We hire out forestry implements to farmers and small forest owners, and repair them in our own workshops. We need a hydraulic timber skidding grapple that our customers can use on the tractors they already have.

1. Volume: 300 a year. Aim for a price of 6,500 euros each, ready to work.
2. Mounting: it must work on a category 2 three-point hitch (ISO 730: 28 mm lower pins, 25.4 mm top pin) and on a Euro front-loader carrier (ISO 23206: 40 mm bar, with 20 mm locking pins 306 mm lower).
3. Opening: 1400 mm. It must also hold a single log of 100 mm diameter.
4. Load: carry a log of 1000 kg, up to 6 m long. Drag timber with a pull of 20 kN, up to 45° below level, from either mounting.
5. Turning: endless, with a quarter turn of that log from start to stop in under 6 s. The open grapple must clear its own frame all the way round.
6. Supply: two double-acting tractor valves, 160 to 200 bar, 50 L/min, and no electricity. Closing must take no more than 2 s. Letting go of the levers must stop all movement.
7. Mass: no more than 400 kg, so that smaller tractors can lift it.
8. Environment: outdoors all year, in mud, rain and frost, with knocks from logs and stumps.
9. Repair: our fitters must be able to renew worn pivots without welding.
10. Handling: one person couples and parks it. On the road the grapple must not swing toward the tractor.
11. Maker: a builder of welded farm implements. There is no money for moulds or dies made for this product alone.

## Design

**What the log does to the tractor**

1. **The pull sets the loads.** 20 kN at 45° gives 14.1 kN down and 14.1 kN away from the tractor. The hanging grapple, about 205 kg, adds 2 kN. I put the boom's tip 920 mm out from the lower link pins and 925 mm above them.
   - Top link, in its lower hole: (16.1 × 0.920 + 14.1 × 0.925) / 0.692 = 40 kN.
   - Loader hooks: (16.1 × 1.045 + 14.1 × 0.791) / 0.306 = 91 kN, or 46 kN each.

**Two valves, so two movements**

2. **The boom is rigid.** Turning and gripping use both valves. A boom with its own cylinder would need a third circuit.

3. **The open jaws set the reach.** They sweep a radius of 808 mm. The butt plate's lip stands 857 mm behind the boom's tip, which leaves 49 mm in plan with the frame upright. A shorter boom would use up this margin. A longer one loads the hitch more.

**One frame for two mountings**

4. **Hooks and lugs share the end plates.** A separate loader adapter would add mass, cost and a second coupling. The hooks make the frame 1086 mm wide, but the lower link lugs need 946 mm, so the 15 mm end plates are cranked inward. The crank is the frame's weak spot.

5. **The beam is a closed box.** On the loader up to 14 kN·m can twist each half of it. The box encloses about 9,400 mm² with 8 mm walls: 14,000,000 / (2 × 9,400 × 8) = 93 MPa shear. The top and lip alone, as an open section, would yield. Four bulkheads keep the box in shape.

6. **The boom has two 10 mm sides.** Where the braces begin they are 137 mm deep and carry 10.8 kN·m. Counted alone they see 173 MPa, against S355's yield of 355 MPa.

**Letting the log hang**

7. **A cross link gives two free swings.** The log can line up with the pull instead of twisting the boom. Friction discs damp both swings. Disc springs press the lower pair with about 8 kN: 8,000 × 0.37 × 0.039 m (both discs' mean radii added) = 115 N·m. This calms the grapple but does not hold it out of plumb. For the road, a hook on the boom drops over a peg in the link.

8. **The rotator is bought.** Making one would need cast housings and ground vanes, which the price and the ban on moulds rule out. A 6 m log of 1000 kg has 3,000 kg·m². The motor's 850 N·m at 160 bar gives 0.28 rad/s², so a quarter turn takes 4.7 s without friction. Its 4.5 t rating is twice the pull. Orifices hold it to 25 rpm, and a relief valve lets it slip when a log drags it round. Its lug is bored out to 36 mm for a bronze bush, since wear in a bare bore would cost the housing.

**Closing on 1400 mm and on 100 mm**

9. **The jaws pass each other.** Jaws that meet tip to tip leave a hollow in which a thin log lies loose. The inner jaw is 250 mm wide and runs through the outer jaw's 266 mm gap.

10. **One cylinder drives both jaws.** Two cylinders would add seals, hoses and cost, and could run out of step. Here the cylinder pushes the inner jaw, and two guide bars turn the outer jaw against it. A stroke of 245 mm turns the jaws 120° and 116°, and the tips open to 1402 mm.

11. **The cylinder has an 80 mm bore and a 40 mm rod.**
    - Force at 200 bar: 20 × 5,027 = 100 kN.
    - Mean force at each tip: 100 kN × 245 mm / 2,850 mm of total tip travel = 8.6 kN.
    - Closing: 50 L/min gives 166 mm/s, so 1.5 s.
    - Barrel: 20 × 80 / (2 × 7.5) = 107 MPa.
    - Buckling: a 40 mm bar over the full 670 mm holds 580 kN.

    Honed tube and chromed bar are used as sold, which saves finishing the bore and the rod.

12. **The jaw pins are 40 mm, of tempered 42CrMo4.** The cylinder loads the outer jaw's pin 63.5 mm inside each support: 50 kN × 63.5 mm gives 515 MPa. S355 would yield; this steel does so at about 750 MPa. Twelve pressed bronze bushes take the wear. One spring pin holds each jaw pin, and the two main pins and the ear pin have an M10 thread for a puller.

**Keeping hoses out of the timber**

13. **Four 3/8 inch hoses run inside the boom.** They enter below both top link holes, ride on a rubber strip and are clamped, so that a pull on a plug ends there. A wrapped loop passes over the link to the rotator. Oil for the cylinder goes through the rotator's shaft, so nothing winds up.

**Making**

- Plates: laser-cut and folded, mostly from S355, the jaws' cheeks too. This needs no special dies, and folds replace weld seams. Bend radii suit standard brake tools.
- Jaw tips: 12 mm wear steel, bevelled and welded warm.
- Bosses, hubs and sleeves: turned, welded, then bored in line, because welding pulls them out of line.
- Cross link: flame-cut from plate, then milled on its friction faces and bores.
- Pins: turned 42CrMo4. The jaw pins are induction-hardened and ground.
- Piston and gland: turned ductile iron.
- Frame: hot-dip galvanised after welding, so closed corners have drain holes. Head, jaws and cylinder are painted.
- Bought: rotator (its lug is then bored out for the bush, with the grease way to the upper bearing plugged against chips), seals, bearings, friction discs, springs, hoses, couplers and fasteners.

**Assembly and service**

1. Weld, bore and coat the weldments. Press in the bushes and glue on the friction discs.
2. Fit the legs, and hang the link in the boom.
3. Build the cylinder.
4. Bolt the rotator to the empty head while its nuts and oil fittings can be reached.
5. Nest the jaws, lower the head over them, and pin the inner jaw and guide bars.
6. Bring in the cylinder, and fit the second main pin and the ear pin.
7. Raise the grapple into the link and set the swing brake.
8. Fit the hose elbows, the transport hook and the hitch pins. Lay and clamp the hoses, fit the cover, grease, bleed and test.

To renew a jaw bush, drive out the spring pins, draw the jaw's pins, take the jaw off the head and press in a new bush. To renew the bush in the rotator's lug, draw the brake pin and lower the grapple out of the link. The two friction discs cover the bush's ends, so they are renewed with it.

**Check against the brief**

1. Price: not costed; whether 300 a year can be sold at 6,500 euros each must be worked out before release. The bought rotator, single cylinder, laser-cut plate and stock tube and bar serve it.
2. Mountings: met for the sizes of the category 2 pins (28 and 25.4 mm) and of the Euro hooks (42 mm for the 40 mm bar) and eyes (22 mm for the 20 mm pins, 306 mm lower). The top link holes sit 692 and 752 mm above the lower pins, not at the standard's 610 mm; how far the frame then leans through each tractor's lift is still to be worked out, and the holes must come down if it is too far.
3. Opening: met, 1402 mm. Log of 100 mm: to be tested; I estimate that the jaws hold down to about 55 mm.
4. Carrying 1000 kg: to be tested. Pull of 20 kN: missed at the end plates' crank. I estimate 390 MPa in its corner fibre on the loader, and 450 MPa on the hitch when the pull also comes 30° from the side. Both pass yield. Thicker plates would cost mass, but 50 kg is free: the end plates must be thickened until both cases stay safely below yield with the longer boom of point 5, by a size still to be worked out.
5. Endless turning: met. Quarter turn: 4.7 s by calculation, friction to be tested. Clearing the frame: missed in some poses. With the grapple hanging plumb, the gap in plan is 49 mm with the frame upright and 9 mm when it leans 2.5° toward the tractor, and is gone at about 3°. An open grapple that swings toward the tractor can strike the butt plate. The boom must grow and the link must stop sooner on that side, until the open jaws clear the plate even at the stop. The log must still hang plumb when the lifted frame leans furthest; length and angle are to be worked out from that lean, with the higher hitch loads.
6. Supply: met, with two valves and no electricity. Closing: 1.5 s by calculation; losses in the rotator's oil ways are to be tested. Stopping: missed in part. The tractor's closed valves stop both drives, but the log can still swing, and can drag the motor round past its relief valve. Question to the buyer: is this after-movement acceptable, since holding the log rigidly would twist the boom? The cylinder has no load-holding valve, so a burst hose releases the log; one must be fitted directly at its closing port; room for it and its pilot line beside the short hoses in the head is to be checked.
7. Mass: not yet shown. The model has 350 kg. The thicker end plates, longer boom, stronger road lock and load-holding valve must share the 50 kg left; their mass is still to be worked out.
8. Weather and knocks: to be tested.
9. Pivots: met at jaws, bars, cylinder and both swings. The bush in the rotator's lug leaves about 2,200 mm² of iron beside it. At the rated 4.5 t that is 44,000 / 2,200 = 20 MPa, against a yield of at least 250 MPa for ductile iron. The rotator's maker must still agree to the wider bore, and to the 8 mm of iron that it leaves above the upper bearing.
10. Parking: to be tested. The legs hold the lower pins 250 mm up, and the part-open jaws must carry the boom's end. Road: to be tested. The hook stops the fore-and-aft swing, but the link is not sized for hard jolts of several g. Link, peg and hook must be made strong enough for them, from road loads still to be worked out.
11. Tooling: met. No piece needs a mould or die of its own.

The model that follows doesn't have the thicker end plates, the longer boom with its earlier stop, the load-holding valve or the stronger road lock yet. It can't be released until these are right; the rotator's maker must agree to the lug's bore before the series starts.

design.py (build123d, millimetres) builds the pieces and their assembly, and ends with product, the parts list, where each made piece names the folder of its shop programs. Its other words: bodies: what moves as one, the first standing still; joins: how the copies of a body hold; joints: a tree, each at 0 in the pose drawn; stops: copies that meet at the end of a range; loops: pins that close a linkage; followers: pushed along until they touch; springs: their two ends; cables: drawn only; order: each copy with the way it comes from, and how far; show: about six seconds of the product at work; stands: false if it is held, hung or bolted down; mounted: what a wall, door or bench holds; part_of: the larger machine; carries: the load of its use; yearly: how many are made in a year; spec: the ratings, loads, sizes and flows of such a product; drives: what moves each axis; tools: tool points with their payload. Part 1 of 3:

FILE: design.py
"""Hydraulic log skidding grapple, 1400 mm opening, for a three-point hitch or a Euro loader carrier."""

from math import acos, atan2, cos, degrees, dist, hypot, radians, sin, tan

from build123d import *


# Main axes
SWING_Z = 1045  # fore-and-aft swing pin above the ground
LINK_DROP = 190  # from there to the side-swing pin
ROTATOR_Z = 710  # underside of the cam ring
HEAD_TOP = 600
LEAN = 2.5
YAW = -5

# Frame: x across, y from the swing pin toward the tractor, z above the lower link pins
THIN, THIN_R = 6, 14
SHEET, SHEET_R = 8, 18
PLATE, PLATE_R = 15, 30
BOOM_TIP = (0, 925)
LOWER_LINK = (920, 0)
LOWER_PIN_D, LOWER_HOLE_D, LOWER_LUG_R = 28, 28.7, 42  # ISO 730 category 2
TOP_LINK_1, TOP_LINK_2, TOP_PIN_D, TOP_HOLE_D = (945, 692), (945, 752), 25.4, 25.9  # ISO 730 category 2
TOP_PIN_TIP_D = 19  # a nose that finds the top link's ball and the far cheek
EURO_HOOK, EURO_HOOK_D = (1050, 440), 42  # ISO 23206: 40 mm carrier bar
EURO_FINGER, EURO_HOOK_T = 20, 20  # the hook reaches below the bar's centre, and is doubled inside the end plate
EURO_EYE, EURO_EYE_D = (1045, 134), 22  # ISO 23206: 20 mm locking pin
TOOTH_PITCH, TOOTH_DEPTH, UPPER_TEETH, LOWER_TEETH = 32, 14, 33, 24
BEAM_HALF, RIB_X, FOOT_HALF = UPPER_TEETH * TOOTH_PITCH / 2, LOWER_TEETH * TOOTH_PITCH / 2, 458
BEAM_TOP, BEAM_FRONT, BEAM_LIP = 500, 762, 60
BEAM_FLOOR, BEAM_FALL = BEAM_TOP - BEAM_LIP + TOOTH_DEPTH, 11  # the floor falls from the lip to the butt plate
WALL_FRONT = 934
WALL_BACK = WALL_FRONT + SHEET
SHELF_Z, SHELF_RUN, SHELF_LIP = 172, 77, 70
CRANK_Z, CRANK = 298, 45  # the end plates step in, and the shelf falls, at this angle
POST_HALF, POST_FRONT, POST_T, POST_R = 39, 864, THIN, 10
BOOM_GAP, BOOM_T, BOOM_NOSE_R = 74, 10, 57
BOOM_HALF = BOOM_GAP / 2 + BOOM_T
CHEEK_X = BOOM_HALF + BOOM_T
BOOM_KNEE, BOOM_SLOPE = (375, 958), 18
FLOOR_PATH = [(200, 864), (330, 857), (710, 705), (810, BEAM_TOP)]
DECK_PATH = [(200, 902), (410, 894), (690, 780), (894, 608), (894, BEAM_TOP)]  # leads the hoses under both top link eyes
ROOF_PATH = [(160, 963), (372, 949)]
BRACE_APEX, BRACE_HEEL, BRACE_TOE = (BOOM_HALF, 580, 778), (BOOM_HALF, 905, 670), (300, 815, BEAM_TOP)
BRACE_FLANGE = 32
BULKHEAD_X = [side * x for side in (-1, 1) for x in (BOOM_HALF - BOOM_T / 2, BRACE_TOE[0] - 12)]  # under the boom's sides and the braces' toes
TAB_AT, TAB_LENGTH = 85, 120  # each bulkhead has a tab in the floor, this far from its front edge
CLAMP_RUN, CLAMP_T, CLAMP_HALF, CLAMP_H, CLAMP_SLOT, CLAMP_SCREW = 190, 20, 35, 44.5, 35, 26
STRIP_WIDTH, STRIP_T, STRIP_LIP, STRIP_RUN = 50, 3, 10, 60  # the rubber stands over the deck's front edge, and runs on past its second fold
COVER_START, COVER_LENGTH, COVER_DEPTH, COVER_T, COVER_R = 26, 430, 38, 3, 4
COVER_SCREWS, COVER_SCREW_DROP = (70, 365), 17
LEG_X, LEG_Z, LEG_SIZE, LEG_WALL, LEG_LENGTH = 280, -2, 30, 3, 550
LEG_HOLE_D = 13  # wider than the guide's, so that the lock pin finds each pair of holes
LEG_PITCH, LEG_DROP = 80, 240  # right down, the legs hold the lower link pins 250 above the ground
GUIDE_SIZE, GUIDE_WALL, GUIDE_LENGTH, GUIDE_Z = 40, 4, 120, 228
LEG_Y, LEG_LIFT, LEG_STOP_Z = WALL_BACK + GUIDE_SIZE / 2, GUIDE_Z - GUIDE_LENGTH / 2 - LEG_Z, GUIDE_Z + GUIDE_LENGTH / 2 + LEG_DROP + 6.5
LOCK_PIN_D, LOCK_HOLE_D, LINCH_D, COTTER_D = 12, 12.5, 8, 4
LOWER_PIN_LENGTH, LOWER_LINCH, TOP_PIN_LENGTH, TOP_PIN_STEP, TOP_COTTER = 112, 96, 167, 112, 98

# Cross link, brake and transport lock
SWING_PIN_D, SWING_BUSH_D, PIN_PLAY, BUSH_PRESS, STEEL_PRESS = 35, 42, 0.15, 0.08, 0.04  # a bush closes by as much as it is pressed
LINK_T, LINK_EYE_R, FORK_IN, FORK_OUT, FORK_ROOT, FORK_R = 60, 36, 37, 58, 122, 11
PEG_DROP, PEG_D, PEG_LENGTH = 100, 24, 150
KEEPER, HOOK_PIVOT = (79, 919), (193, 915)
HOOK_T, HOOK_R, HOOK_LIFT, HOOK_BUSH_D, HOOK_BUSH_LENGTH = 8, 32, 10, 20, 10
FLAG_T, PIN_PROUD, SWING_THREAD = 8, 5, 38
BRAKE_PIN_D, BRAKE_SHANK, BRAKE_THREAD = 30, 81, 35
BRAKE_SCREW, BRAKE_EAR_R, BRAKE_FLANGE_T, BRAKE_BOSS_D = 48, 14, 12, 54
SLEEVE_D, COLLAR_D, COLLAR_T, COLLAR_Y = 40, 66, 14, 60
DOWEL_D, DOWEL_LENGTH, DOWEL_RISE, DOWEL_DEPTH = 8, 24, 26, 16  # ISO 8734, hardened: it holds the sleeve against the lining's drag, either way
DOWEL_PRESS, DOWEL_VENT_D = 0.01, 4  # m6; it sits on a shoulder, and the hole behind lets out air and takes a drift
SWING_LINING_T, SWING_PILOT = 6.5, 4  # the bush stands out of the link to centre the linings
LINING_T, LINING_POCKET, LINING_LEAD, SPRING_HEIGHT = 6, 2, 1.5, 4
CUP_D, CUP_T, CUP_BORE, CUP_RECESS = 40, 6, 21, 2
SWING_BUSH, LUG_HALF = LINK_T + 2 * SWING_PILOT, FORK_IN - LINING_T + LINING_POCKET
SIDE_BUSH_D, SIDE_BUSH = 36, 2 * (FORK_IN - LINING_T)  # flush with the lug's pockets, so that it backs the linings

# Rotator: z above the underside of its cam ring
HOUSING_D, RING_D, RING_H, UPPER_H, LOWER_H, BOWL_H = 190, 150, 45, 33, 28, 58
TIE_R, TIE_COUNT, TIE_HEAD_Z, RIM_RELIEF = 82, 8, 69, 7
ROTOR_D, LOBE_D, SHAFT_D, JOURNAL_D, JOURNAL_TOP = 100, 124, 60, 44, 92
ROTOR_GAP, RAMP = 0.03, (10, 45)  # between these angles the cam rises from the rotor to a lobe
STUB_D, STUB_BUSH_D, STUB_LENGTH, THRUST_DISC_T = 36, 42, 24, 3  # the shaft's upper bearing
VANE_T, VANE_LENGTH, VANE_POCKET, SLOT_R, ROOT_GROOVE_D = 8, 25, 17, 24, 62
VANE_ANGLES, RING_DOWELS = (45, 135, 225, 315), (-59, 59)
RING_DOWEL_D, RING_DOWEL_LENGTH, RING_DOWEL_SEAT = 6, 60, 8  # two dowels pass the cam ring, and set both housings in line with it
GALLERY_Z, SWIVEL_SEAL_Z, SHAFT_BORE_X = (59, 77), (50, 68, 86), 15
THRUST_Z, NEEDLE_Z, CASE_SEAL_Z, LIP_SEAL_Z, FACE_SEAL_R = -17, -37.5, -44.5, -56, 68
ORIFICE_D, ORIFICE_THREAD, ORIFICE_LENGTH = 1.4, 8, 6
ORIFICE_SEAT, ORIFICE_WAY_D = 20, 5  # each orifice is screwed tight on the shoulder round a narrower way, this deep in its port
VALVE_D, VALVE_Y, VALVE_LENGTH = 14, -14, 90
PORT_X, PORT_Y, PORT_Z = (-48, -16, 16, 48), -97, 59
PORT_D, PORT_PITCH, PORT_DEPTH, OIL_D = 16.66, 1.337, 12, 8  # ISO 228 G3/8
FLANGE_Z, FLANGE_T, FLANGE_H, FLANGE_BOLTS = HEAD_TOP - ROTATOR_Z, 18, 48, (144, 86)
FLANGE_PIN_D, FLANGE_PIN_Z = 16, 24
PILOT_D, PILOT_H, SHAFT_END = 84, 8, FLANGE_Z - 20  # the flange's spigot and the shaft reach into the head
ELBOW_OUT, ELBOW_UP, FERRULE_D, HOSE_END_LENGTH, HOSE_D = 30, 82, 22, 50, 18
BANJO_H, BANJO_LEG = 24, 62

# Grapple: x across the log, y along it, z above the ground
OUTER_PIVOT, INNER_PIVOT = (241, 370), (-312, 289)
EAR, LUG = (-117, 81), (-148, -25)  # from the inner and from the outer pivot
EAR_PIN = (INNER_PIVOT[0] + EAR[0], INNER_PIVOT[1] + EAR[1])
LUG_PIN = (OUTER_PIVOT[0] + LUG[0], OUTER_PIVOT[1] + LUG[1])
HEAD_IN, HEAD_T, HEAD_R = 158, 10, 23
TOP_T, TOP_R, TOP_HALF, TOP_LIP, TOP_SLOPE = 10, 23, 120, 86, 57
TOP_DOUBLER_WIDTH, TOP_DOUBLER_BORE, TOP_DOUBLER_HOLE_D = 190, 90, 17.5
SPARE_HOLES, SPARE_D = ((144, 140, 2, 2), (173, 0, 2, 1)), 14  # for other rotators
SKIRT = ((-333, 205), (270, 260))
BELLY, BELLY_WIDTH, BELLY_SLOPE, BELLY_HOLE_D = (-93, 253), 146, 5, 40
OUTER_IN, INNER_IN, JAW_T = 133, 110, 15
OUTER_TUBE, INNER_TUBE, TUBE_D, TUBE_WALL = (-195, -225), (150, -185), 60, 5
OUTER_VENT, VENT_D = (-197, -237), 24
WEB_ROOT, WEB_SLOPE, WEB_LENGTH, WEB_ARCH, WEB_ARCH_R = (-35, -26), -69, 112, 40, 100
TIP_T, TIP_R, TIP_BLADE, TIP_WING, TIP_BEND = 12, 48, 140, 100, 28
TIP_LAND, TIP_BEVEL = 5, 25
OUTER_TIP, OUTER_TIP_SLOPE = (-734, -142), -54
INNER_TIP, INNER_TIP_SLOPE = (630, -95), 223
PIN_D, JAW_PIN_PLAY, BUSH_D = 40, 0.25, 46  # the play leaves room for the pins to bow under the cylinder's force
LONG_BUSH, SHORT_BUSH, BUSH_GROOVE, BUSH_SINK = 40, 26, 13, 1  # sunk, so that steel faces take the end thrust
PULLER_D, PULLER_DEPTH = 10, 15  # thread for a handle that turns a pin to its spring pin's hole, and draws it
BOSS_D, SPIGOT_D, HUB_D, PIVOT_D, EYE_D, WELD_PLAY = 62, 54, 76, 70, 65, 0.4
HEAD_BOSS, EAR_BOSS, LUG_BOSS = 34, 30, OUTER_IN - INNER_IN
HEAD_CROSS, EAR_CROSS, LUG_CROSS, SPRING_PIN_D = 18, 16, 13, 10
END_PLAY, JAW_PLAY, LEAD_IN = 0.5, 1.5, 2  # beside an eye, and between two weldments
HUB_LENGTH, PIVOT_TUBE_LENGTH = HEAD_IN - JAW_PLAY - INNER_IN, 2 * (HEAD_IN - JAW_PLAY)
MAIN_PIN_LENGTH, EAR_PIN_LENGTH = 2 * (HEAD_IN + HEAD_T + HEAD_BOSS), 2 * (INNER_IN + JAW_T + EAR_BOSS)
MAIN_CROSS_Y, EAR_CROSS_Y, LUG_CROSS_Y = HEAD_IN + HEAD_T + HEAD_CROSS, INNER_IN + JAW_T + EAR_CROSS, OUTER_IN - LUG_CROSS
BAR_Y, BAR_T = INNER_IN - END_PLAY - SHORT_BUSH / 2, 15
BAR_IN, BAR_LENGTH = BAR_Y - SHORT_BUSH / 2 - END_PLAY, dist(EAR_PIN, LUG_PIN)
LUG_PIN_LENGTH, LUG_HEAD_D, LUG_HEAD_T = OUTER_IN + JAW_T - BAR_IN, 52, 6
TUBE_BORE = 42

# Cylinder: z along the rod from the base pin
BORE_D, BARREL_D, ROD_D, ROD_PLAY, STROKE = 80, 95, 40, 0.1, 245  # honed tube and chromed bar as sold, so the gland takes the play
BASE_SLEEVE_LENGTH, BASE_FLAT = 2 * (INNER_IN - JAW_PLAY), 29
ROD_SLEEVE_LENGTH, ROD_FLAT = 2 * BAR_IN, 28
CAP_NECK_D, CAP_SPIGOT = 80, 5
BARREL_START, BARREL_LENGTH = 41, 336  # right in, the rod's weld stays clear of the gland
PISTON_LENGTH, PISTON_NOSE, PISTON_NOSE_D = 41, 16, 56
PISTON_Z = BARREL_START + CAP_SPIGOT + STROKE
GLAND_Z = PISTON_Z + PISTON_LENGTH
GLAND_IN, GLAND_FLANGE, GLAND_NOSE, GLAND_NOSE_D = BARREL_START + BARREL_LENGTH - GLAND_Z, 5, 8, 68
GLAND_THREAD, GLAND_THREAD_LENGTH, ROD_THREAD, ROD_THREAD_LENGTH, FINE_PITCH = 85, 19, 27, 40, 2
RELIEF = 5  # width of a thread's run-out groove
PISTON_SEAL, GUIDE_RING = (69, 20, 4.2), (77, 28, 10)  # grooves as diameter, start, width
ROD_SEAL, WIPER, GLAND_RING = (48, 30, 6.3), (48, 41, 6), (76.2, 11, 5.4)
BACK_UP_T = 1.4  # a ring behind the gland's O-ring keeps it out of the gap
GLAND_SEAT = 81  # wider than the bore, so that the piston's seal passes the port unhurt
WIPER_MOUTH = 43  # ISO 6195-C: the scraping lip stands out through it
NECK_D, NECK_LENGTH, NECK_RING = 28, 9, (24.9, 3, 2.8)  # the rod seals in the piston
GLAND_LOCK = BARREL_LENGTH - 11
ROD_LENGTH = dist(OUTER_PIVOT, EAR_PIN) - ROD_FLAT - GLAND_Z
CYLINDER_PORTS, PORT_SKEW = (58, 335), 15
PORT_BOSS_D, PORT_BOSS_H, PORT_FLAT, PORT_OUTLET, PORT_SPIGOT_D, PORT_SPIGOT = 34, 44, 12, 28, 24, 2
GUARD_D, GUARD_BORE, GUARD_H = 28, 20, 14

UP = (Align.CENTER, Align.CENTER, Align.MIN)
DOWN = (Align.CENTER, Align.CENTER, Align.MAX)
CUT = Mode.SUBTRACT


# Sketch and sheet-metal features


def eye(centre, radius):
    """A node of an outline that the edge runs round."""
    return (*centre, 0, radius)


def outline(*nodes):
    """A sketch through sharp corners (x, y), rounded corners (x, y, r) and eyes, taken anticlockwise."""
    nodes, runs, turns = [(*n, 0, 0)[:4] for n in nodes], [], []
    for a, b in zip(nodes, nodes[1:] + nodes):
        way = Vector(b[:2]) - Vector(a[:2])
        out = way.normalized().rotate(Axis.Z, -degrees(acos((a[3] - b[3]) / way.length)))
        runs.append((Vector(a[:2]) + out * a[3], Vector(b[:2]) + out * b[3]))
    for node, (p, q), (u, v) in zip(nodes, runs[-1:] + runs, runs):
        before, after = (q - p).normalized(), (v - u).normalized()
        back = setback(node[2], before.get_angle(after))
        turns.append((q - before * back, u + after * back, before))
    with BuildSketch() as sketch:
        with BuildLine():
            for (start, end, way), following in zip(turns, turns[1:] + turns):
                if (end - start).length > 1e-6:
                    TangentArc(start, end, tangent=way)
                Line(end, following[0])
        make_face()
    return sketch.sketch


def circles(*holes):
    """A sketch of holes, each as centre and diameter."""
    with BuildSketch() as sketch:
        for centre, d in holes:
            with Locations(centre):
                Circle(d / 2)
    return sketch.sketch


def panel(x0, x1, y0, y1):
    return outline((x0, y0), (x1, y0), (x1, y1), (x0, y1))


def both_sides(*half):
    """The corners on the right, from the bottom up, and their mirror images."""
    return [*half, *[(-c[0], *c[1:]) for c in reversed(half)]]


def saw_edge(count, height):
    """A lip that ends in teeth."""
    right = count * TOOTH_PITCH / 2
    teeth = [(right - k * TOOTH_PITCH / 2, height - TOOTH_DEPTH * (1 - k % 2), 3 * (0 < k < 2 * count)) for k in range(2 * count + 1)]
    return outline((-right, 0), (right, 0), *teeth)


def setback(radius, angle):
    return radius * tan(radians(abs(angle)) / 2)


def edge(a, b):
    """The plane of a flat sheet at its edge a to b: x along the edge, y out over it."""
    return Plane(origin=Vector(a), x_dir=Vector(b) - Vector(a), z_dir=(0, 0, 1))


def fold(plane, y, spans, angle, t, r):
    """Bends the sheet on plane at y, over each span of x; up is positive. Gives the plane of the next panel."""
    way = 1 if angle > 0 else -1
    centre = t + r if angle > 0 else -r
    axis = Axis(plane.from_local_coords((0, y, centre)), plane.x_dir * way)
    for x0, x1 in spans:
        revolve(plane * (Plane.XZ.offset(-y) * panel(x0, x1, 0, t)), axis, abs(angle))
    return Plane(plane.location * Pos(0, y, centre) * Rot(angle, 0, 0) * Pos(0, 0, -centre))


def heading(a, b):
    return degrees(atan2(b[1] - a[1], b[0] - a[0]))


def turn(*corners, mode=Mode.ADD):
    """Revolves corners (diameter, z) about the z axis."""
    revolve(Plane.XZ * outline(*[(c[0] / 2, *c[1:]) for c in corners]), Axis.Z, mode=mode)


def ring(inside, outside, z, width, mode=Mode.ADD):
    turn((inside, z), (outside, z), (outside, z + width), (inside, z + width), mode=mode)


def chamfered(inside, outside, z0, z1, c=1):
    """Corners of a tube, or of a pin, with all its edges chamfered."""
    skin = [(outside - 2 * c, z0), (outside, z0 + c), (outside, z1 - c), (outside - 2 * c, z1)]
    return skin + ([(inside + 2 * c, z1), (inside, z1 - c), (inside, z0 + c), (inside + 2 * c, z0)] if inside else [(0, z1), (0, z0)])


def drill(at, along, d, depth, point=False):
    """A hole from at; point leaves the drill's cone at its end."""
    corners = [(0, 0), (d / 2, 0), (d / 2, depth), (0, depth + 0.3 * d * point)]
    place = Plane(origin=at, z_dir=along)
    revolve(place * (Plane.XZ * outline(*corners)), Axis(at, along), mode=CUT)


def hexagon(flats, z, height):
    with BuildSketch(Plane.XY.offset(z)) as sketch:
        RegularPolygon(flats / 2, 6, major_radius=False)
    extrude(sketch.sketch, height)


def socket(flats, z, depth):
    """A hexagon for a key, sunk from z."""
    with BuildSketch(Plane.XY.offset(z)) as sketch:
        RegularPolygon(flats / 2, 6, major_radius=False)
    extrude(sketch.sketch, -depth, mode=CUT)


# Frame

SHELF_BACK = setback(SHEET_R, CRANK)
LIP_BACK = setback(SHEET_R + SHEET, CRANK)
CRANK_IN, CRANK_OUT = setback(PLATE_R, CRANK), setback(PLATE_R + PLATE, CRANK)
CRANK_FOOT = CRANK_Z - (BEAM_HALF - FOOT_HALF) / tan(radians(CRANK))
COVER_PLACE = Pos(*BOOM_KNEE) * Rot(0, 0, -BOOM_SLOPE) * Pos(COVER_START, 0)
COVER_HOLES = [tuple((COVER_PLACE * Pos(s, -COVER_SCREW_DROP)).position)[:2] for s in COVER_SCREWS]


def make_butt_plate():
    """Wall, sloping shelf and toothed lip; the log side is z = 0, and y runs down."""
    bottom, slope = SHELF_Z + SHELF_BACK, SHELF_RUN / sin(radians(CRANK)) - SHELF_BACK - LIP_BACK
    side = [(BEAM_HALF, SHEET - BEAM_TOP), (BEAM_HALF, -CRANK_Z, PLATE_R), (FOOT_HALF, -CRANK_FOOT, PLATE_R + PLATE), (FOOT_HALF, -bottom)]
    with BuildPart() as piece:
        extrude(outline(*both_sides(*side)), SHEET)
        shelf = fold(Plane.XY, -bottom, [(-FOOT_HALF, FOOT_HALF)], -CRANK, SHEET, SHEET_R)
        extrude(shelf * panel(-FOOT_HALF, FOOT_HALF, 0, slope), SHEET)
        lip = fold(shelf, slope, [(-RIB_X, RIB_X)], CRANK, SHEET, SHEET_R)
        extrude(lip * saw_edge(LOWER_TEETH, SHELF_LIP - LIP_BACK), SHEET)
    return piece.part


def make_top_beam():
    """Top of the frame with its toothed lip; y runs from the butt plate to the log side."""
    flat = WALL_FRONT - BEAM_FRONT - SHEET - SHEET_R
    with BuildPart() as piece:
        extrude(panel(-BEAM_HALF, BEAM_HALF, -SHEET, flat), SHEET)
        extrude(circles(((-365, 85), 16), ((365, 85), 16), ((0, 80), 30)), SHEET, mode=CUT)  # zinc drains
        lip = fold(Plane.XY, flat, [(-BEAM_HALF, BEAM_HALF)], -90, SHEET, SHEET_R)
        extrude(lip * saw_edge(UPPER_TEETH, BEAM_LIP - SHEET - SHEET_R), SHEET)
    return piece.part


def make_beam_floor():
    """Closes the beam behind its lip to a box that bears the boom's twist on the loader."""
    width = (WALL_FRONT - BEAM_FRONT - SHEET - SHEET * sin(radians(BEAM_FALL))) / cos(radians(BEAM_FALL))
    corners = both_sides((BEAM_HALF, 0), (BEAM_HALF, width))
    with BuildPart() as piece:
        extrude(outline(*corners), SHEET)
        extrude(circles(*[(at, 24) for at in corners]), SHEET, mode=CUT)  # zinc drains
        with BuildSketch():
            with Locations(*[(x, TAB_AT) for x in BULKHEAD_X]):
                SlotCenterToCenter(TAB_LENGTH, SHEET + WELD_PLAY, rotation=90)
        extrude(amount=SHEET, mode=CUT)
    return piece.part


def make_beam_bulkhead():
    """Keeps the box in shape under the boom and the braces. Its tab reaches half through the floor, and the slot is welded flush from below."""
    front, top = BEAM_FRONT + SHEET, BEAM_TOP - SHEET
    toe = BEAM_FLOOR + SHEET / cos(radians(BEAM_FALL))
    heel = toe - (WALL_FRONT - front) * tan(radians(BEAM_FALL))
    floor = Pos(front, BEAM_FLOOR) * Rot(0, 0, -BEAM_FALL)
    with BuildPart() as piece:
        extrude(outline((front, toe), (WALL_FRONT, heel), (WALL_FRONT, top), (front, top, SHEET_R)), SHEET)
        extrude(floor * panel(TAB_AT - TAB_LENGTH / 2, TAB_AT + TAB_LENGTH / 2, SHEET / 2, 2 * SHEET), SHEET)
        extrude(circles(((front, toe), 20), ((WALL_FRONT, heel), 24), ((WALL_FRONT, top), 24)), SHEET, mode=CUT)  # zinc drains
    return piece.part


END_FRONT, END_BACK, END_TOP, END_KNEE = 843, 949, BEAM_TOP + 7, CRANK_Z + CRANK_IN


def euro_hook(*front):
    """The hook over the loader's carrier bar; the corners in front close its outline."""
    y, z = EURO_HOOK
    tip = z - EURO_FINGER
    shape = outline((END_BACK, END_KNEE + 6), (1022, 372, 40), (y - EURO_HOOK_D / 2, tip), (y + 56, tip, 8), (y + 56, END_TOP, 60), *front)
    with BuildSketch() as sketch:
        add(shape)
        with Locations((y, (z + tip) / 2)):
            SlotCenterToCenter(EURO_FINGER, EURO_HOOK_D, rotation=90, mode=CUT)
    return sketch.sketch


def make_hook_doubler():
    """Welded inside the end plate and to the back of the butt plate."""
    with BuildPart() as piece:
        extrude(euro_hook((WALL_BACK, END_TOP), (WALL_BACK, END_KNEE + 6)), EURO_HOOK_T)
    return piece.part


def make_right_end_plate():
    """Loader hook above, cranked in to the lower link lug below."""
    front, back, knee, width = END_FRONT, END_BACK, END_KNEE, END_BACK - END_FRONT
    slope = (BEAM_HALF - FOOT_HALF) / sin(radians(CRANK)) - CRANK_IN - CRANK_OUT
    ankle = CRANK_FOOT - CRANK_OUT
    with BuildPart() as piece:
        extrude(euro_hook((747, END_TOP, 22), (747, 438, 20), (front, 385, 45), (front, knee), (back, knee)), PLATE)
        crank = fold(edge((back, knee), (front, knee)), 0, [(0, width)], -CRANK, PLATE, PLATE_R)
        extrude(crank * panel(0, width, 0, slope), PLATE)
        fold(crank, slope, [(0, width)], CRANK, PLATE, PLATE_R)
        foot = Plane.XY.offset(FOOT_HALF - BEAM_HALF)
        extrude(foot * outline((back, ankle), (front, ankle), (front, 62, 20), (877, 26, 20), eye(LOWER_LINK, LOWER_LUG_R), (963, 24, 20),
                               (980, 46, 20), (980, 100, 20), (back, 135, 20)), PLATE)
        extrude(foot * circles((LOWER_LINK, LOWER_HOLE_D)), PLATE, mode=CUT)
    return piece.part


def make_left_end_plate():
    with BuildPart() as piece:
        add(make_right_end_plate())
        mirror(about=Plane.XY, mode=Mode.REPLACE)
    return piece.part


def make_hitch_rib():
    """Stands behind the butt plate: loader locking eye and inner lower link lug."""
    under = SHELF_Z - setback(SHEET, CRANK)
    with BuildPart() as piece:
        extrude(outline((WALL_BACK, BEAM_TOP - 12), (WALL_BACK, under), (WALL_BACK - 66, under - 66), eye(LOWER_LINK, LOWER_LUG_R), (982, 92, 25),
                        eye(EURO_EYE, 36), (982, 176, 25), (982, BEAM_TOP - 12, 32)), PLATE)
        extrude(circles((LOWER_LINK, LOWER_HOLE_D), (EURO_EYE, EURO_EYE_D)), PLATE, mode=CUT)
    return piece.part


def make_centre_post():
    """Channel on the log side, under the boom."""
    half, leg = POST_HALF - POST_T - POST_R, WALL_FRONT - POST_FRONT - POST_T - POST_R
    top, heel = [BEAM_FLOOR - (y - BEAM_FRONT - SHEET) * tan(radians(BEAM_FALL)) for y in (WALL_FRONT - leg, WALL_FRONT)]
    bottom = SHELF_Z - leg
    with BuildPart() as piece:
        extrude(panel(bottom, top, 0, half), POST_T)
        side = fold(Plane.XY, half, [(bottom, top)], 90, POST_T, POST_R)
        extrude(side * outline((bottom, 0), (top, 0), (heel, leg), (SHELF_Z, leg, 30)), POST_T)
        with BuildSketch(side):
            with Locations((365, 28)):
                SlotOverall(80, 22)
        extrude(amount=POST_T, mode=CUT)
        mirror(about=Plane.XZ)
        extrude(circles(((211, 0), 12), ((349, 0), 12)), POST_T, mode=CUT)
    return piece.part


def boom_side(tapped, plain):
    with BuildPart() as piece:
        tail = (905, BOOM_KNEE[1] - (905 - BOOM_KNEE[0]) * tan(radians(BOOM_SLOPE)))
        extrude(outline(eye(BOOM_TIP, BOOM_NOSE_R), (325, 848, 150), (745, 680, 230), (778, BEAM_TOP), (WALL_FRONT, BEAM_TOP), (WALL_FRONT, 640, 40),
                        (976, 675, 30), (976, tail[1] + 2, 30), (*tail, 60), (*BOOM_KNEE, 150)), BOOM_T)
        extrude(circles((BOOM_TIP, SWING_PIN_D + WELD_PLAY), (tapped, 12), (plain, LOCK_HOLE_D), (TOP_LINK_1, TOP_HOLE_D), (TOP_LINK_2, TOP_HOLE_D),
                        ((428, 873), 13), ((666, 774), 13), *[(at, 10) for at in COVER_HOLES]), BOOM_T, mode=CUT)
    return piece.part


def make_left_boom_side():
    return boom_side(KEEPER, HOOK_PIVOT)


def make_right_boom_side():
    return boom_side(HOOK_PIVOT, KEEPER)


def doubler(tapped, plain):
    """Plug-welded on the boom's tip."""
    with BuildPart() as piece:
        extrude(outline(eye(BOOM_TIP, BOOM_NOSE_R), (305, 850, 60), (412, 895, 8), (326, 960, 40)), BOOM_T)
        extrude(circles((BOOM_TIP, SWING_PIN_D), (tapped, 12), (plain, LOCK_HOLE_D), ((279, 905), 52)), BOOM_T, mode=CUT)
    return piece.part


def make_left_doubler():
    return doubler(KEEPER, HOOK_PIVOT)


def make_right_doubler():
    return doubler(HOOK_PIVOT, KEEPER)


def boom_web(path, width=BOOM_GAP, t=SHEET, above=0):
    """A strip between the boom's sides, folded so that its underside follows path, or lies that far above it."""
    slopes = [heading(a, b) for a, b in zip(path, path[1:])]
    bends = [0, *[b - a for a, b in zip(slopes, slopes[1:])], 0]
    span, plane = (-width / 2, width / 2), Plane.XY.offset(above)
    with BuildPart() as piece:
        for a, b, before, after in zip(path, path[1:], bends, bends[1:]):
            flat = dist(a, b) - setback(SHEET_R, before) - setback(SHEET_R, after)
            extrude(plane * panel(*span, 0, flat), t)
            if after:
                plane = fold(plane, flat, [span], after, t, SHEET_R + above)
    return piece.part


def make_boom_floor():
    return boom_web(FLOOR_PATH)


def web_place(path):
    """The start of a strip in the frame, with y along its first length."""
    return Pos(0, *path[0]) * Rot(heading(*path[:2]), 0, 0)


CLAMP_SEAT = Plane(web_place(DECK_PATH).inverse() * web_place(DECK_PATH[2:]) * Pos(0, CLAMP_RUN, SHEET))
CLAMP_HOLES = [(CLAMP_SEAT.from_local_coords((side * CLAMP_SCREW, 0)), -CLAMP_SEAT.z_dir) for side in (-1, 1)]


def make_boom_deck():
    with BuildPart() as piece:
        add(boom_web(DECK_PATH))
        for at, along in CLAMP_HOLES:
            drill(at - along, along, 8, SHEET + 2)
    return piece.part


def make_chafe_strip():
    """Stuck on the deck, so that the hoses ride on rubber over its front edge and its folds."""
    end = Vector(DECK_PATH[2]) + Vector(STRIP_RUN, 0).rotate(Axis.Z, heading(*DECK_PATH[2:4]))
    with BuildPart() as piece:
        add(boom_web([*DECK_PATH[:3], (end.X, end.Y)], STRIP_WIDTH, STRIP_T, SHEET))
        extrude(Plane.XY.offset(SHEET) * panel(-STRIP_WIDTH / 2, STRIP_WIDTH / 2, -STRIP_LIP, 0), STRIP_T)
    return piece.part


def make_boom_roof():
    return boom_web(ROOF_PATH)


def brace_plane(side):
    """Underside of a brace: x runs down its seam on the boom."""
    apex, heel, toe = [Vector(side * x, y, z) for x, y, z in (BRACE_APEX, BRACE_HEEL, BRACE_TOE)]
    return Plane(origin=apex, x_dir=heel - apex, z_dir=(toe - apex).cross(heel - apex))


def make_right_brace():
    """Leans from the boom's side onto the beam, with both free edges folded down."""
    plane = brace_plane(1)
    apex, heel, toe = [plane.to_local_coords(Vector(p)) for p in (BRACE_APEX, BRACE_HEEL, BRACE_TOE)]
    across, upward = [plane.to_local_coords(plane.origin + way) for way in ((1, 0, 0), (0, 0, 1))]
    sole = upward.cross(Vector(0, 0, 1)).normalized()
    spur = toe + sole * 108
    with BuildPart() as piece:
        extrude(outline(*[(p.X, p.Y) for p in (apex, toe, spur, heel)]), THIN)
        for a, b, walls in ((toe, apex, (upward, across)), (heel, spur, (across, upward))):
            rim, span = edge(a, b), (24, (b - a).length - 24)
            flange = fold(rim, 0, [span], -90, THIN, THIN_R)
            # the flange's ends follow the boom's side and the beam's top
            meets = lambda at, wall, y: [(at - flange.from_local_coords((0, y, z))).dot(wall) / flange.x_dir.dot(wall) for z in (0, THIN)]
            start = [(max(meets(a, walls[0], y)), y) for y in (BRACE_FLANGE, 4)]
            end = [(min(meets(b, walls[1], y)), y) for y in (4, BRACE_FLANGE)]
            extrude(flange * outline((span[0], 0), (span[1], 0), *end, *start), THIN)
        extrude(circles((toe, 44), (spur, 40)), THIN, mode=CUT)  # zinc drains
    return piece.part


def make_left_brace():
    with BuildPart() as piece:
        add(make_right_brace())
        extrude(circles(((345, -141), 6), ((298, -142), 6)), THIN, mode=CUT)
        mirror(about=Plane.XY, mode=Mode.REPLACE)
    return piece.part


def make_hose_cover():
    half = BOOM_HALF - COVER_R
    with BuildPart() as piece:
        extrude(panel(0, COVER_LENGTH, 0, half), COVER_T)
        side = fold(Plane.XY, half, [(0, COVER_LENGTH)], -90, COVER_T, COVER_R)
        extrude(side * outline((0, 0), (COVER_LENGTH, 0), (COVER_LENGTH, COVER_DEPTH, 26), (0, COVER_DEPTH, 26)), COVER_T)
        extrude(side * circles(*[((s, COVER_SCREW_DROP), 11) for s in COVER_SCREWS]), COVER_T, mode=CUT)
        mirror(about=Plane.XZ)
    return piece.part


def clamp_blank():
    slot = CLAMP_SLOT / 2
    with BuildPart() as piece:
        extrude(outline(*both_sides((slot, CLAMP_SLOT, 8), (slot, 0), (CLAMP_HALF, 0), (CLAMP_HALF, CLAMP_H, 2))), CLAMP_T)
    return piece.part


def make_hose_clamp():
    """Squeezes the four hoses onto the boom's deck, so that a pull on a plug ends here."""
    with BuildPart() as piece:
        add(clamp_blank())
        for side in (-1, 1):
            drill((side * CLAMP_SCREW, 0, CLAMP_T / 2), (0, 1, 0), 8.5, CLAMP_H)
    return piece.part


def square_tube(size, wall, z0, length, holes):
    with BuildPart() as piece:
        with BuildSketch(Plane.XY.offset(z0)):
            RectangleRounded(size, size, 1.5 * wall)
            RectangleRounded(size - 2 * wall, size - 2 * wall, wall / 2, mode=CUT)
        extrude(amount=length)
        extrude(Plane.YZ * circles(*[((0, z), d) for z, d in holes]), size, both=True, mode=CUT)
    return piece.part


LEG_HOLES = [*[(GUIDE_Z - LEG_Z + drop, LEG_HOLE_D) for drop in range(LEG_DROP, -int(LEG_LIFT), -LEG_PITCH)], (LEG_STOP_Z - LEG_Z, 9)]


def make_leg_guide():
    return square_tube(GUIDE_SIZE, GUIDE_WALL, -GUIDE_LENGTH / 2, GUIDE_LENGTH, [(0, LOCK_HOLE_D)])


def make_parking_leg():
    return square_tube(LEG_SIZE, LEG_WALL, 0, LEG_LENGTH, LEG_HOLES)


def make_leg_foot():
    with BuildPart() as piece:
        with BuildSketch():
            RectangleRounded(80, 38, 8)
            Circle(6, mode=CUT)
        extrude(amount=SHEET)
    return piece.part


def cross_holes(d, *heights):
    extrude(Plane.YZ * circles(*[((0, z), d) for z in heights]), HUB_D, both=True, mode=CUT)


def pin_head(d, t):
    return [(d - 2, -t), (d, 1 - t), (d, 0)]


LOWER_PIN = [*pin_head(34, 14), (LOWER_PIN_D, 0), (LOWER_PIN_D, LOWER_PIN_LENGTH - 4), (LOWER_PIN_D - 5, LOWER_PIN_LENGTH)]
TOP_PIN = [*pin_head(32, 8), (TOP_PIN_D, 0), (TOP_PIN_D, TOP_PIN_STEP), (TOP_PIN_TIP_D, TOP_PIN_STEP + 4), (TOP_PIN_TIP_D, TOP_PIN_LENGTH - 2), (TOP_PIN_TIP_D - 4, TOP_PIN_LENGTH)]


def hitch_pin(corners, keeper_d, keeper):
    with BuildPart() as piece:
        turn((0, corners[0][1]), *corners, (0, corners[-1][1]))
        cross_holes(keeper_d + 0.5, keeper)
    return piece.part


def make_lower_link_pin():
    return hitch_pin(LOWER_PIN, LINCH_D, LOWER_LINCH)


def make_top_link_pin():
    return hitch_pin(TOP_PIN, COTTER_D, TOP_COTTER)


# Cross link, brake and transport lock


def make_transport_hook():
    """Drops over the link's peg; its second hole holds it up."""
    peg = Vector(BOOM_TIP) + Vector(0, -PEG_DROP).rotate(Axis.Z, LEAN)
    raised = Vector(HOOK_PIVOT) + (Vector(KEEPER) - Vector(HOOK_PIVOT)).rotate(Axis.Z, HOOK_LIFT)
    root, low, high = 78, 940, 966
    with BuildPart() as piece:
        extrude(outline((-24, 810, 12), (18, 816), (34, 848, 12), (88, 868, 60), eye(HOOK_PIVOT, 18), (root - 8, low - 7, 3), (root - 8, low, 3), (root, low),
                        (root, high), (52, high, 14), (52, 880, 45), (-26, 858, 26)), HOOK_T)
        with BuildSketch():
            with Locations(Pos(peg) * Rot(0, 0, -62) * Pos(20, 0)):
                SlotCenterToCenter(40, PEG_D + 2)
        extrude(amount=HOOK_T, mode=CUT)
        extrude(circles((HOOK_PIVOT, HOOK_BUSH_D + 0.3), (KEEPER, LOCK_HOLE_D), (raised, LOCK_HOLE_D)), HOOK_T, mode=CUT)
        handle = fold(edge((root, high), (root, low)), 0, [(0, high - low)], 30, HOOK_T, HOOK_R)
        extrude(handle * outline((0, 0), (high - low, 0), (high - low, 70, 8), (0, 70, 8)), HOOK_T)
    return piece.part


def make_hook_bush():
    with BuildPart() as piece:
        turn(*chamfered(LOCK_HOLE_D, HOOK_BUSH_D, 0, HOOK_BUSH_LENGTH, 0.3))
    return piece.part


def link_blank(stock=0):
    """The link's outline in the plane of its swing; stock stays inside the fork."""
    front, rear = LINK_DROP + LINK_T / 2 + 2, LINK_DROP + BRAKE_SCREW + BRAKE_EAR_R + 2
    near, far, root = stock - FORK_IN - END_PLAY, FORK_IN - stock, -FORK_ROOT - stock
    return outline(eye((0, 0), LINK_EYE_R), (-LINK_EYE_R - 2, -55, 40), (-FORK_OUT, -PEG_DROP - 10, 40), (-FORK_OUT, -front), (near, -front), (near, root, FORK_R),
                   (far, root, FORK_R), (far, -rear), (FORK_OUT, -rear), (FORK_OUT, -PEG_DROP - 10, 40), (LINK_EYE_R + 2, -55, 40))


def leg_end(rear):
    """A leg of the fork about the side-swing pin; the rear one runs on to the lower flange screw."""
    hub, half = eye((0, 0), LINK_T / 2), LINK_T / 2
    return outline((-half, 2 * LINK_DROP), *([hub, eye((0, -BRAKE_SCREW), BRAKE_EAR_R), hub] if rear else [hub]), (half, 2 * LINK_DROP))


def make_cross_link():
    """z along the swing pin, x toward the tractor, y up."""
    fork = Plane(origin=(0, -LINK_DROP, 0), x_dir=(0, 0, -1), z_dir=(1, 0, 0))
    with BuildPart() as piece:
        extrude(fork * leg_end(True), FORK_OUT + 1)
        extrude(fork * leg_end(False), -FORK_OUT - 1)
        extrude(link_blank(), LINK_T, both=True, mode=Mode.INTERSECT)
        extrude(circles(((0, 0), SWING_BUSH_D), ((0, -PEG_DROP), PEG_D)), LINK_T, both=True, mode=CUT)
        drill((0, -LINK_DROP, 0), (1, 0, 0), BRAKE_PIN_D, FORK_OUT)
        drill((0, -LINK_DROP, 0), (-1, 0, 0), SLEEVE_D, FORK_OUT)
        for side in (-1, 1):
            drill((0, side * BRAKE_SCREW - LINK_DROP, 0), (1, 0, 0), 10, FORK_OUT)
        for d, depth in ((DOWEL_VENT_D, FORK_OUT), (DOWEL_D, DOWEL_DEPTH)):
            drill((-FORK_OUT, DOWEL_RISE - LINK_DROP, 0), (1, 0, 0), d, depth)
        drill((0, 0, 0), (-1, 0, 0), 6, FORK_OUT)
    return piece.part


def make_lock_peg():
    with BuildPart() as piece:
        turn(*chamfered(0, PEG_D + STEEL_PRESS, -PEG_LENGTH / 2, PEG_LENGTH / 2, 1.5))
    return piece.part


def threaded_pin(d, start, shoulder, thread, pitch, length, neck=None):
    """Corners of a pin that ends in a thread."""
    end, lead = shoulder + length, 0.75 * pitch
    return [(d - 2, start), (d, start + 1), (d, shoulder - 3), (d - 2, shoulder), *(neck or [(thread, shoulder)]), (thread, end - lead), (thread - 2 * lead, end)]


SWING_PIN = threaded_pin(SWING_PIN_D - PIN_PLAY, -CHEEK_X - FLAG_T - PIN_PROUD, CHEEK_X - 2, 24, 3, SWING_THREAD)
BRAKE_PIN = threaded_pin(BRAKE_PIN_D - PIN_PLAY, -FORK_OUT - BRAKE_FLANGE_T - FLAG_T - 2, BRAKE_SHANK, 20, 2.5, BRAKE_THREAD)
PISTON_ROD = threaded_pin(ROD_D, -ROD_LENGTH, 0, ROD_THREAD, FINE_PITCH, ROD_THREAD_LENGTH,
                          neck=[(NECK_D - 0.05, 0), (NECK_D - 0.05, NECK_LENGTH - 1), (ROD_THREAD, NECK_LENGTH)])


def stud(corners):
    with BuildPart() as piece:
        turn((0, corners[0][1]), *corners, (0, corners[-1][1]))
    return piece.part


def make_swing_pin():
    return stud(SWING_PIN)


def make_brake_pin():
    return stud(BRAKE_PIN)


def make_pin_flag():
    screw = (dist(BOOM_TIP, KEEPER), 0)
    with BuildPart() as piece:
        extrude(outline(eye((0, 0), 33), eye(screw, 17)), FLAG_T)
        extrude(circles(((0, 0), SWING_PIN_D + 0.2), (screw, 13.5)), FLAG_T, mode=CUT)
    return piece.part


def make_brake_flange():
    hub, ears = eye((0, 0), LINK_T / 2), [(0, side * BRAKE_SCREW) for side in (-1, 1)]
    with BuildPart() as piece:
        extrude(outline(hub, eye(ears[0], BRAKE_EAR_R), hub, eye(ears[1], BRAKE_EAR_R)), BRAKE_FLANGE_T)
        extrude(circles(((0, 0), BRAKE_PIN_D + 0.2), *[(at, 11) for at in ears]), BRAKE_FLANGE_T, mode=CUT)
    return piece.part


def make_brake_boss():
    """Raised on the flange, round the pin's welded end."""
    with BuildPart() as piece:
        turn(*chamfered(BRAKE_PIN_D + 0.2, BRAKE_BOSS_D, 0, FLAG_T, 1.5))
    return piece.part


SLEEVE_NOSE = FORK_IN - COLLAR_Y
PRESSURE_SLEEVE = [(SLEEVE_D - 1, SLEEVE_NOSE), (SLEEVE_D - PIN_PLAY, SLEEVE_NOSE + 0.5), (SLEEVE_D - PIN_PLAY, 0), (COLLAR_D - 2, 0), (COLLAR_D, 1),
                   (COLLAR_D, COLLAR_T - 1), (COLLAR_D - 2, COLLAR_T)]


def bored(skin, bore, c=1):
    """Corners of a turned skin, closed by a chamfered bore."""
    return skin + chamfered(bore, 0, skin[0][1], skin[-1][1], c)[4:]


def make_pressure_sleeve():
    """Slides through the front leg and squeezes the linings on the rotator's lug."""
    with BuildPart() as piece:
        turn(*bored(PRESSURE_SLEEVE, BRAKE_PIN_D, 0.5))
        drill((0, DOWEL_RISE, 0), (0, 0, 1), DOWEL_D + 0.5, 8, point=True)
    return piece.part


def make_brake_cup():
    """Thrust washer that passes over the pin's shoulder, so that the nut can take up wear."""
    with BuildPart() as piece:
        turn(*chamfered(CUP_BORE, CUP_D, 0, CUP_T, 0.5))
        drill((0, 0, 0), (0, 0, 1), BRAKE_PIN_D + 0.4, CUP_RECESS)
    return piece.part


def bush(bore, d, length, groove):
    """Bronze; grease reaches the pin by a groove and a hole."""
    with BuildPart() as piece:
        turn(*chamfered(bore, d + BUSH_PRESS, 0, length, 0.5))
        ring(d - 2, d + 1, groove - 2, 4, CUT)
        drill((0, 0, groove), (1, 0, 0), 3, d)
    return piece.part


def make_swing_bush():
    return bush(SWING_PIN_D, SWING_BUSH_D, SWING_BUSH, SWING_BUSH / 2)


def make_side_swing_bush():
    """Sits in the rotator's lug; its outer groove also leads grease down to the rotator's upper bearing."""
    return bush(BRAKE_PIN_D, SIDE_BUSH_D, SIDE_BUSH, SIDE_BUSH / 2)


def make_long_bush():
    return bush(PIN_D, BUSH_D, LONG_BUSH, BUSH_GROOVE)


def make_short_bush():
    return bush(PIN_D, BUSH_D, SHORT_BUSH, BUSH_GROOVE)


# Head


def make_front_head_side():
    """Carries both jaw pivots; its lower edge is folded out to bear on the log."""
    lip = Vector(TOP_HALF, HEAD_TOP) + Vector(TOP_LIP, 0).rotate(Axis.Z, -TOP_SLOPE)
    under = lip + Vector(0, -TOP_T).rotate(Axis.Z, -TOP_SLOPE)
    crown = both_sides((under.X, under.Y), (lip.X, lip.Y), (TOP_HALF, HEAD_TOP, TOP_R + TOP_T))
    length = dist(*SKIRT)
    with BuildPart() as piece:
        extrude(outline(*SKIRT, eye(OUTER_PIVOT, 62), (202, 438, 40), *crown, (-240, 360, 45), eye(INNER_PIVOT, 64)), HEAD_T)
        extrude(circles((OUTER_PIVOT, SPIGOT_D + WELD_PLAY), (INNER_PIVOT, SPIGOT_D + WELD_PLAY)), HEAD_T, mode=CUT)
        skirt = fold(edge(SKIRT[1], SKIRT[0]), 0, [(0, length)], 50, HEAD_T, HEAD_R)
        extrude(skirt * outline((0, 0), (length, 0), (length - 28, 38, 12), (22, 38, 12)), HEAD_T)
    return piece.part


def make_rear_head_side():
    with BuildPart() as piece:
        add(make_front_head_side())
        mirror(about=Plane.XY, mode=Mode.REPLACE)
    return piece.part


def make_head_top():
    """Rotator seat with two arched lips; x along the log. The flange bolts are screwed through it, and stand as studs."""
    back = setback(TOP_R + TOP_T, TOP_SLOPE)
    flat, length = TOP_HALF - back, TOP_LIP - back
    with BuildPart() as piece:
        extrude(panel(-HEAD_IN, HEAD_IN, 0, flat), TOP_T)
        lip = fold(Plane.XY, flat, [(-HEAD_IN, HEAD_IN)], -TOP_SLOPE, TOP_T, TOP_R)
        extrude(lip * outline(*both_sides((HEAD_IN, 0), (HEAD_IN, length))), TOP_T)
        extrude(lip * circles(((0, 22 + 240), 480)), TOP_T, mode=CUT)
        mirror(about=Plane.XZ)
        with BuildSketch():
            Circle(PILOT_D / 2)  # centres the rotator's flange
            with GridLocations(*reversed(FLANGE_BOLTS), 2, 2):
                Circle(16 / 2)
            for grid in SPARE_HOLES:
                with GridLocations(*grid):
                    Circle(SPARE_D / 2)
        extrude(amount=TOP_T, mode=CUT)
    return piece.part


def make_head_doubler():
    """Welded under the head's top from side to side; the flange bolts' heads bear on it. x along the log."""
    with BuildPart() as piece:
        with BuildSketch():
            Rectangle(2 * HEAD_IN, TOP_DOUBLER_WIDTH)
            Circle(TOP_DOUBLER_BORE / 2, mode=CUT)
            with GridLocations(*reversed(FLANGE_BOLTS), 2, 2):
                Circle(TOP_DOUBLER_HOLE_D / 2, mode=CUT)
            for grid in SPARE_HOLES:
                with GridLocations(*grid):
                    Circle(SPARE_D / 2, mode=CUT)
        extrude(amount=SHEET)
    return piece.part

def make_belly_plate():
    """Ties the head's sides together and keeps the log off the cylinder."""
    with BuildPart() as piece:
        extrude(panel(-HEAD_IN, HEAD_IN, 0, BELLY_WIDTH / 2), SHEET)
        side = fold(Plane.XY, BELLY_WIDTH / 2, [(-HEAD_IN, HEAD_IN)], -90, SHEET, SHEET_R)
        extrude(side * panel(-HEAD_IN, HEAD_IN, 0, 25), SHEET)
        mirror(about=Plane.XZ)
        # drains, through which a socket reaches the two flange bolts above
        extrude(circles(*[((side * FLANGE_BOLTS[1] / 2, -FLANGE_BOLTS[0] / 2 - BELLY[0]), BELLY_HOLE_D) for side in (-1, 1)]), SHEET, mode=CUT)
    return piece.part


def boss_skin(length, spigot):
    return [(SPIGOT_D - 2, -spigot), (SPIGOT_D, 1 - spigot), (SPIGOT_D, 0), (BOSS_D, 0), (BOSS_D, length - 2), (BOSS_D - 4, length)]


def boss(length, spigot, cross=None):
    """Carries a pin's end; the spigot sits in the plate. One end of each pin is held by a spring pin, and the other floats."""
    with BuildPart() as piece:
        turn(*bored(boss_skin(length, spigot), PIN_D))
        if cross:
            cross_holes(SPRING_PIN_D, cross)
    return piece.part


def make_head_boss():
    return boss(HEAD_BOSS, HEAD_T, HEAD_CROSS)


def make_plain_head_boss():
    return boss(HEAD_BOSS, HEAD_T)


def make_ear_boss():
    return boss(EAR_BOSS, JAW_T, EAR_CROSS)


def make_plain_ear_boss():
    return boss(EAR_BOSS, JAW_T)


def make_lug_boss():
    return boss(LUG_BOSS, JAW_T, LUG_CROSS)


# Jaws, each about its pivot


def make_outer_cheek():
    with BuildPart() as piece:
        extrude(outline(eye((0, 0), 62), eye(LUG, 48), (-232, -215, 100), (-400, -277, 440), (-585, -255, 240), (-722, -130, 5), (-736, -141, 5),
                        (-625, -370, 320), (-300, -370, 420), (62, -152, 90)), JAW_T)
        extrude(circles(((0, 0), HUB_D + WELD_PLAY), (LUG, SPIGOT_D + WELD_PLAY), (OUTER_VENT, VENT_D)), JAW_T, mode=CUT)
    return piece.part


def make_inner_cheek():
    with BuildPart() as piece:
        extrude(outline(eye(EAR, 58), (-178, -42, 70), (95, -274, 500), (470, -274, 420), (633, -94, 5), (621, -83, 5), (490, -180, 300), (270, -196, 380),
                        (95, -95, 160), (66, 55, 60)), JAW_T)
        extrude(circles(((0, 0), PIVOT_D + WELD_PLAY), (EAR, SPIGOT_D + WELD_PLAY), (INNER_TUBE, VENT_D)), JAW_T, mode=CUT)
    return piece.part


def make_inner_web():
    """Ties the inner cheeks together under the pivot tube; y runs down to its arched edge."""
    with BuildPart() as piece:
        extrude(panel(-INNER_IN, INNER_IN, 0, WEB_LENGTH), SHEET)
        extrude(circles(((0, WEB_LENGTH - WEB_ARCH + WEB_ARCH_R), 2 * WEB_ARCH_R)), SHEET, mode=CUT)
    return piece.part


def tip_plate(half):
    """Bevelled blade between the cheeks, with two wings that follow them; y runs back from the edge."""
    wing = 48
    with BuildPart() as piece:
        extrude(outline(*both_sides((half, 0), (half, TIP_BLADE), (half - wing, TIP_BLADE), (half - wing, TIP_BLADE - 28, 24))), TIP_T)
        wings = fold(Plane.XY, TIP_BLADE, [(-half, wing - half), (half - wing, half)], TIP_BEND, TIP_T, TIP_R)
        for side in (-1, 1):
            corners = [(side * (half - wing), 0), (side * half, 0), (side * half, TIP_WING), (side * (half - 16), TIP_WING, 6)]
            extrude(wings * outline(*corners[::side]), TIP_T)
        run = (TIP_T - TIP_LAND) / tan(radians(TIP_BEVEL))
        extrude(Plane.YZ * outline((0, TIP_LAND), (run, TIP_T), (0, TIP_T)), half, both=True, mode=CUT)
    return piece.part


def make_outer_tip_plate():
    return tip_plate(OUTER_IN)


def make_inner_tip_plate():
    return tip_plate(INNER_IN)


def cross_tube(half):
    with BuildPart() as piece:
        ring(TUBE_D - 2 * TUBE_WALL, TUBE_D, -half, 2 * half)
    return piece.part


def make_outer_cross_tube():
    return cross_tube(OUTER_IN)


def make_inner_cross_tube():
    return cross_tube(INNER_IN)


def seated_end(d, end, bush_length):
    """Corners of a tube's end: a lead-in outside, and inside a seat that stops its bush just under the face."""
    shoulder = end - BUSH_SINK - bush_length
    return [(d, end - LEAD_IN), (d - 2 * LEAD_IN, end), (BUSH_D + 2, end), (BUSH_D, end - 1), (BUSH_D, shoulder), (TUBE_BORE, shoulder)]


HUB_NIPPLE = HUB_LENGTH - BUSH_SINK - BUSH_GROOVE


def make_jaw_hub():
    """Its face at z = 0 takes the thrust along the log against the head; the bush enters from the other end."""
    with BuildPart() as piece:
        turn((TUBE_BORE, 1), (TUBE_BORE + 2, 0), (HUB_D - 2 * LEAD_IN, 0), (HUB_D, LEAD_IN), *seated_end(HUB_D, HUB_LENGTH, LONG_BUSH))
        drill((0, 0, HUB_NIPPLE), (1, 0, 0), 6, HUB_D)
    return piece.part


def make_bar_eye():
    """Takes one bush; the grease nipple stands over its groove."""
    with BuildPart() as piece:
        turn(*chamfered(BUSH_D, EYE_D, 0, SHORT_BUSH))
        drill((0, 0, BUSH_GROOVE), (1, 0, 0), 6, EYE_D)
    return piece.part


def sleeve(d, length, bush_length, flat=0, flat_width=0):
    """Takes a bush in each end and a grease nipple between them; the flat is a weld seat."""
    with BuildPart() as piece:
        turn((TUBE_BORE, 0), (d, 0), *seated_end(d, length / 2, bush_length))
        mirror(about=Plane.XY)
        drill((0, 0, 0), (1, 0, 0), 6, d)
        if flat:
            extrude(panel(-d, d, flat, d), flat_width / 2, both=True, mode=CUT)
    return piece.part


def make_pivot_tube():
    return sleeve(PIVOT_D, PIVOT_TUBE_LENGTH, LONG_BUSH)


def make_guide_bar():
    """Waisted, with hollow ends for its two eyes."""
    end = BAR_LENGTH / 2
    with BuildPart() as piece:
        extrude(outline(*both_sides((end - 130, -20, 400), (end - 10, -29), (end - 10, 29), (end - 130, 20, 400))), BAR_T)
        extrude(circles(((-end, 0), EYE_D), ((end, 0), EYE_D)), BAR_T, mode=CUT)
        for side in (-1, 1):
            extrude(Pos(side * end, 0) * panel(-19, 19, -EYE_D, EYE_D), BAR_T, mode=CUT)
    return piece.part


def through_pin(length, cross):
    """Tough in its core, with a hard skin where the bushes run."""
    with BuildPart() as piece:
        turn(*chamfered(0, PIN_D - JAW_PIN_PLAY, -length / 2, length / 2, LEAD_IN))
        cross_holes(SPRING_PIN_D, cross)
        drill((0, 0, -length / 2), (0, 0, 1), PULLER_D, PULLER_DEPTH)
        drill((0, 0, -length / 2), (0, 0, 1), PULLER_D - 1.5, PULLER_DEPTH + 5, point=True)
    return piece.part


def make_main_pin():
    return through_pin(MAIN_PIN_LENGTH, MAIN_CROSS_Y)


def make_ear_pin():
    return through_pin(EAR_PIN_LENGTH, EAR_CROSS_Y)


def lug_pin_skin(d):
    return [*pin_head(LUG_HEAD_D, LUG_HEAD_T), (d, 0), (d, LUG_PIN_LENGTH - 2), (d - 4, LUG_PIN_LENGTH)]


def make_lug_pin():
    with BuildPart() as piece:
        turn((0, -LUG_HEAD_T), *lug_pin_skin(PIN_D - JAW_PIN_PLAY), (0, LUG_PIN_LENGTH))
        cross_holes(SPRING_PIN_D, LUG_CROSS_Y - BAR_IN)
    return piece.part


# Cylinder

CAP_HEIGHT = BARREL_START - BASE_FLAT
CYLINDER_CAP = [(CAP_NECK_D, 0), (CAP_NECK_D, 3), (BARREL_D, 7), (BARREL_D, CAP_HEIGHT), (BORE_D - 0.2, CAP_HEIGHT),
                (BORE_D - 0.2, CAP_HEIGHT + CAP_SPIGOT - 1), (BORE_D - 2.2, CAP_HEIGHT + CAP_SPIGOT)]
PISTON = [(PISTON_NOSE_D - 2, 0), (PISTON_NOSE_D, 1), (PISTON_NOSE_D, PISTON_NOSE), *chamfered(0, BORE_D - 0.4, PISTON_NOSE, PISTON_LENGTH)[:4]]
NECK_SEAT = [(NECK_D + 1, PISTON_LENGTH), (NECK_D, PISTON_LENGTH - 1.5), (NECK_D, PISTON_LENGTH - NECK_LENGTH - RELIEF)]
GLAND = [(GLAND_NOSE_D - 2, 0), (GLAND_NOSE_D, 1), (GLAND_NOSE_D, GLAND_NOSE), (GLAND_SEAT - 1.1, GLAND_NOSE), (GLAND_SEAT - 0.1, GLAND_NOSE + 0.5),
         (GLAND_SEAT - 0.1, GLAND_IN - GLAND_THREAD_LENGTH), (GLAND_THREAD - 3, GLAND_IN - GLAND_THREAD_LENGTH), (GLAND_THREAD, GLAND_IN - GLAND_THREAD_LENGTH + 1.5),
         (GLAND_THREAD, GLAND_IN), (BARREL_D, GLAND_IN), (BARREL_D, GLAND_IN + GLAND_FLANGE - 2), (BARREL_D - 4, GLAND_IN + GLAND_FLANGE)]
GLAND_RELIEF = (GLAND_THREAD - 3, GLAND_IN - RELIEF, RELIEF)
BARREL_RELIEF = (GLAND_THREAD + 0.5, BARREL_LENGTH - GLAND_THREAD_LENGTH - RELIEF, RELIEF)
SPANNER_R, SPANNER_D, BARREL_LEAD, WELD_BEVEL = 35, 6, 3, 6
BARREL_MOUTH = [(GLAND_THREAD - FINE_PITCH, BARREL_RELIEF[1]), (GLAND_SEAT, BARREL_RELIEF[1] - BARREL_LEAD), (GLAND_SEAT, BARREL_LENGTH - GLAND_IN),
                (BORE_D, BARREL_LENGTH - GLAND_IN - BARREL_LEAD)]
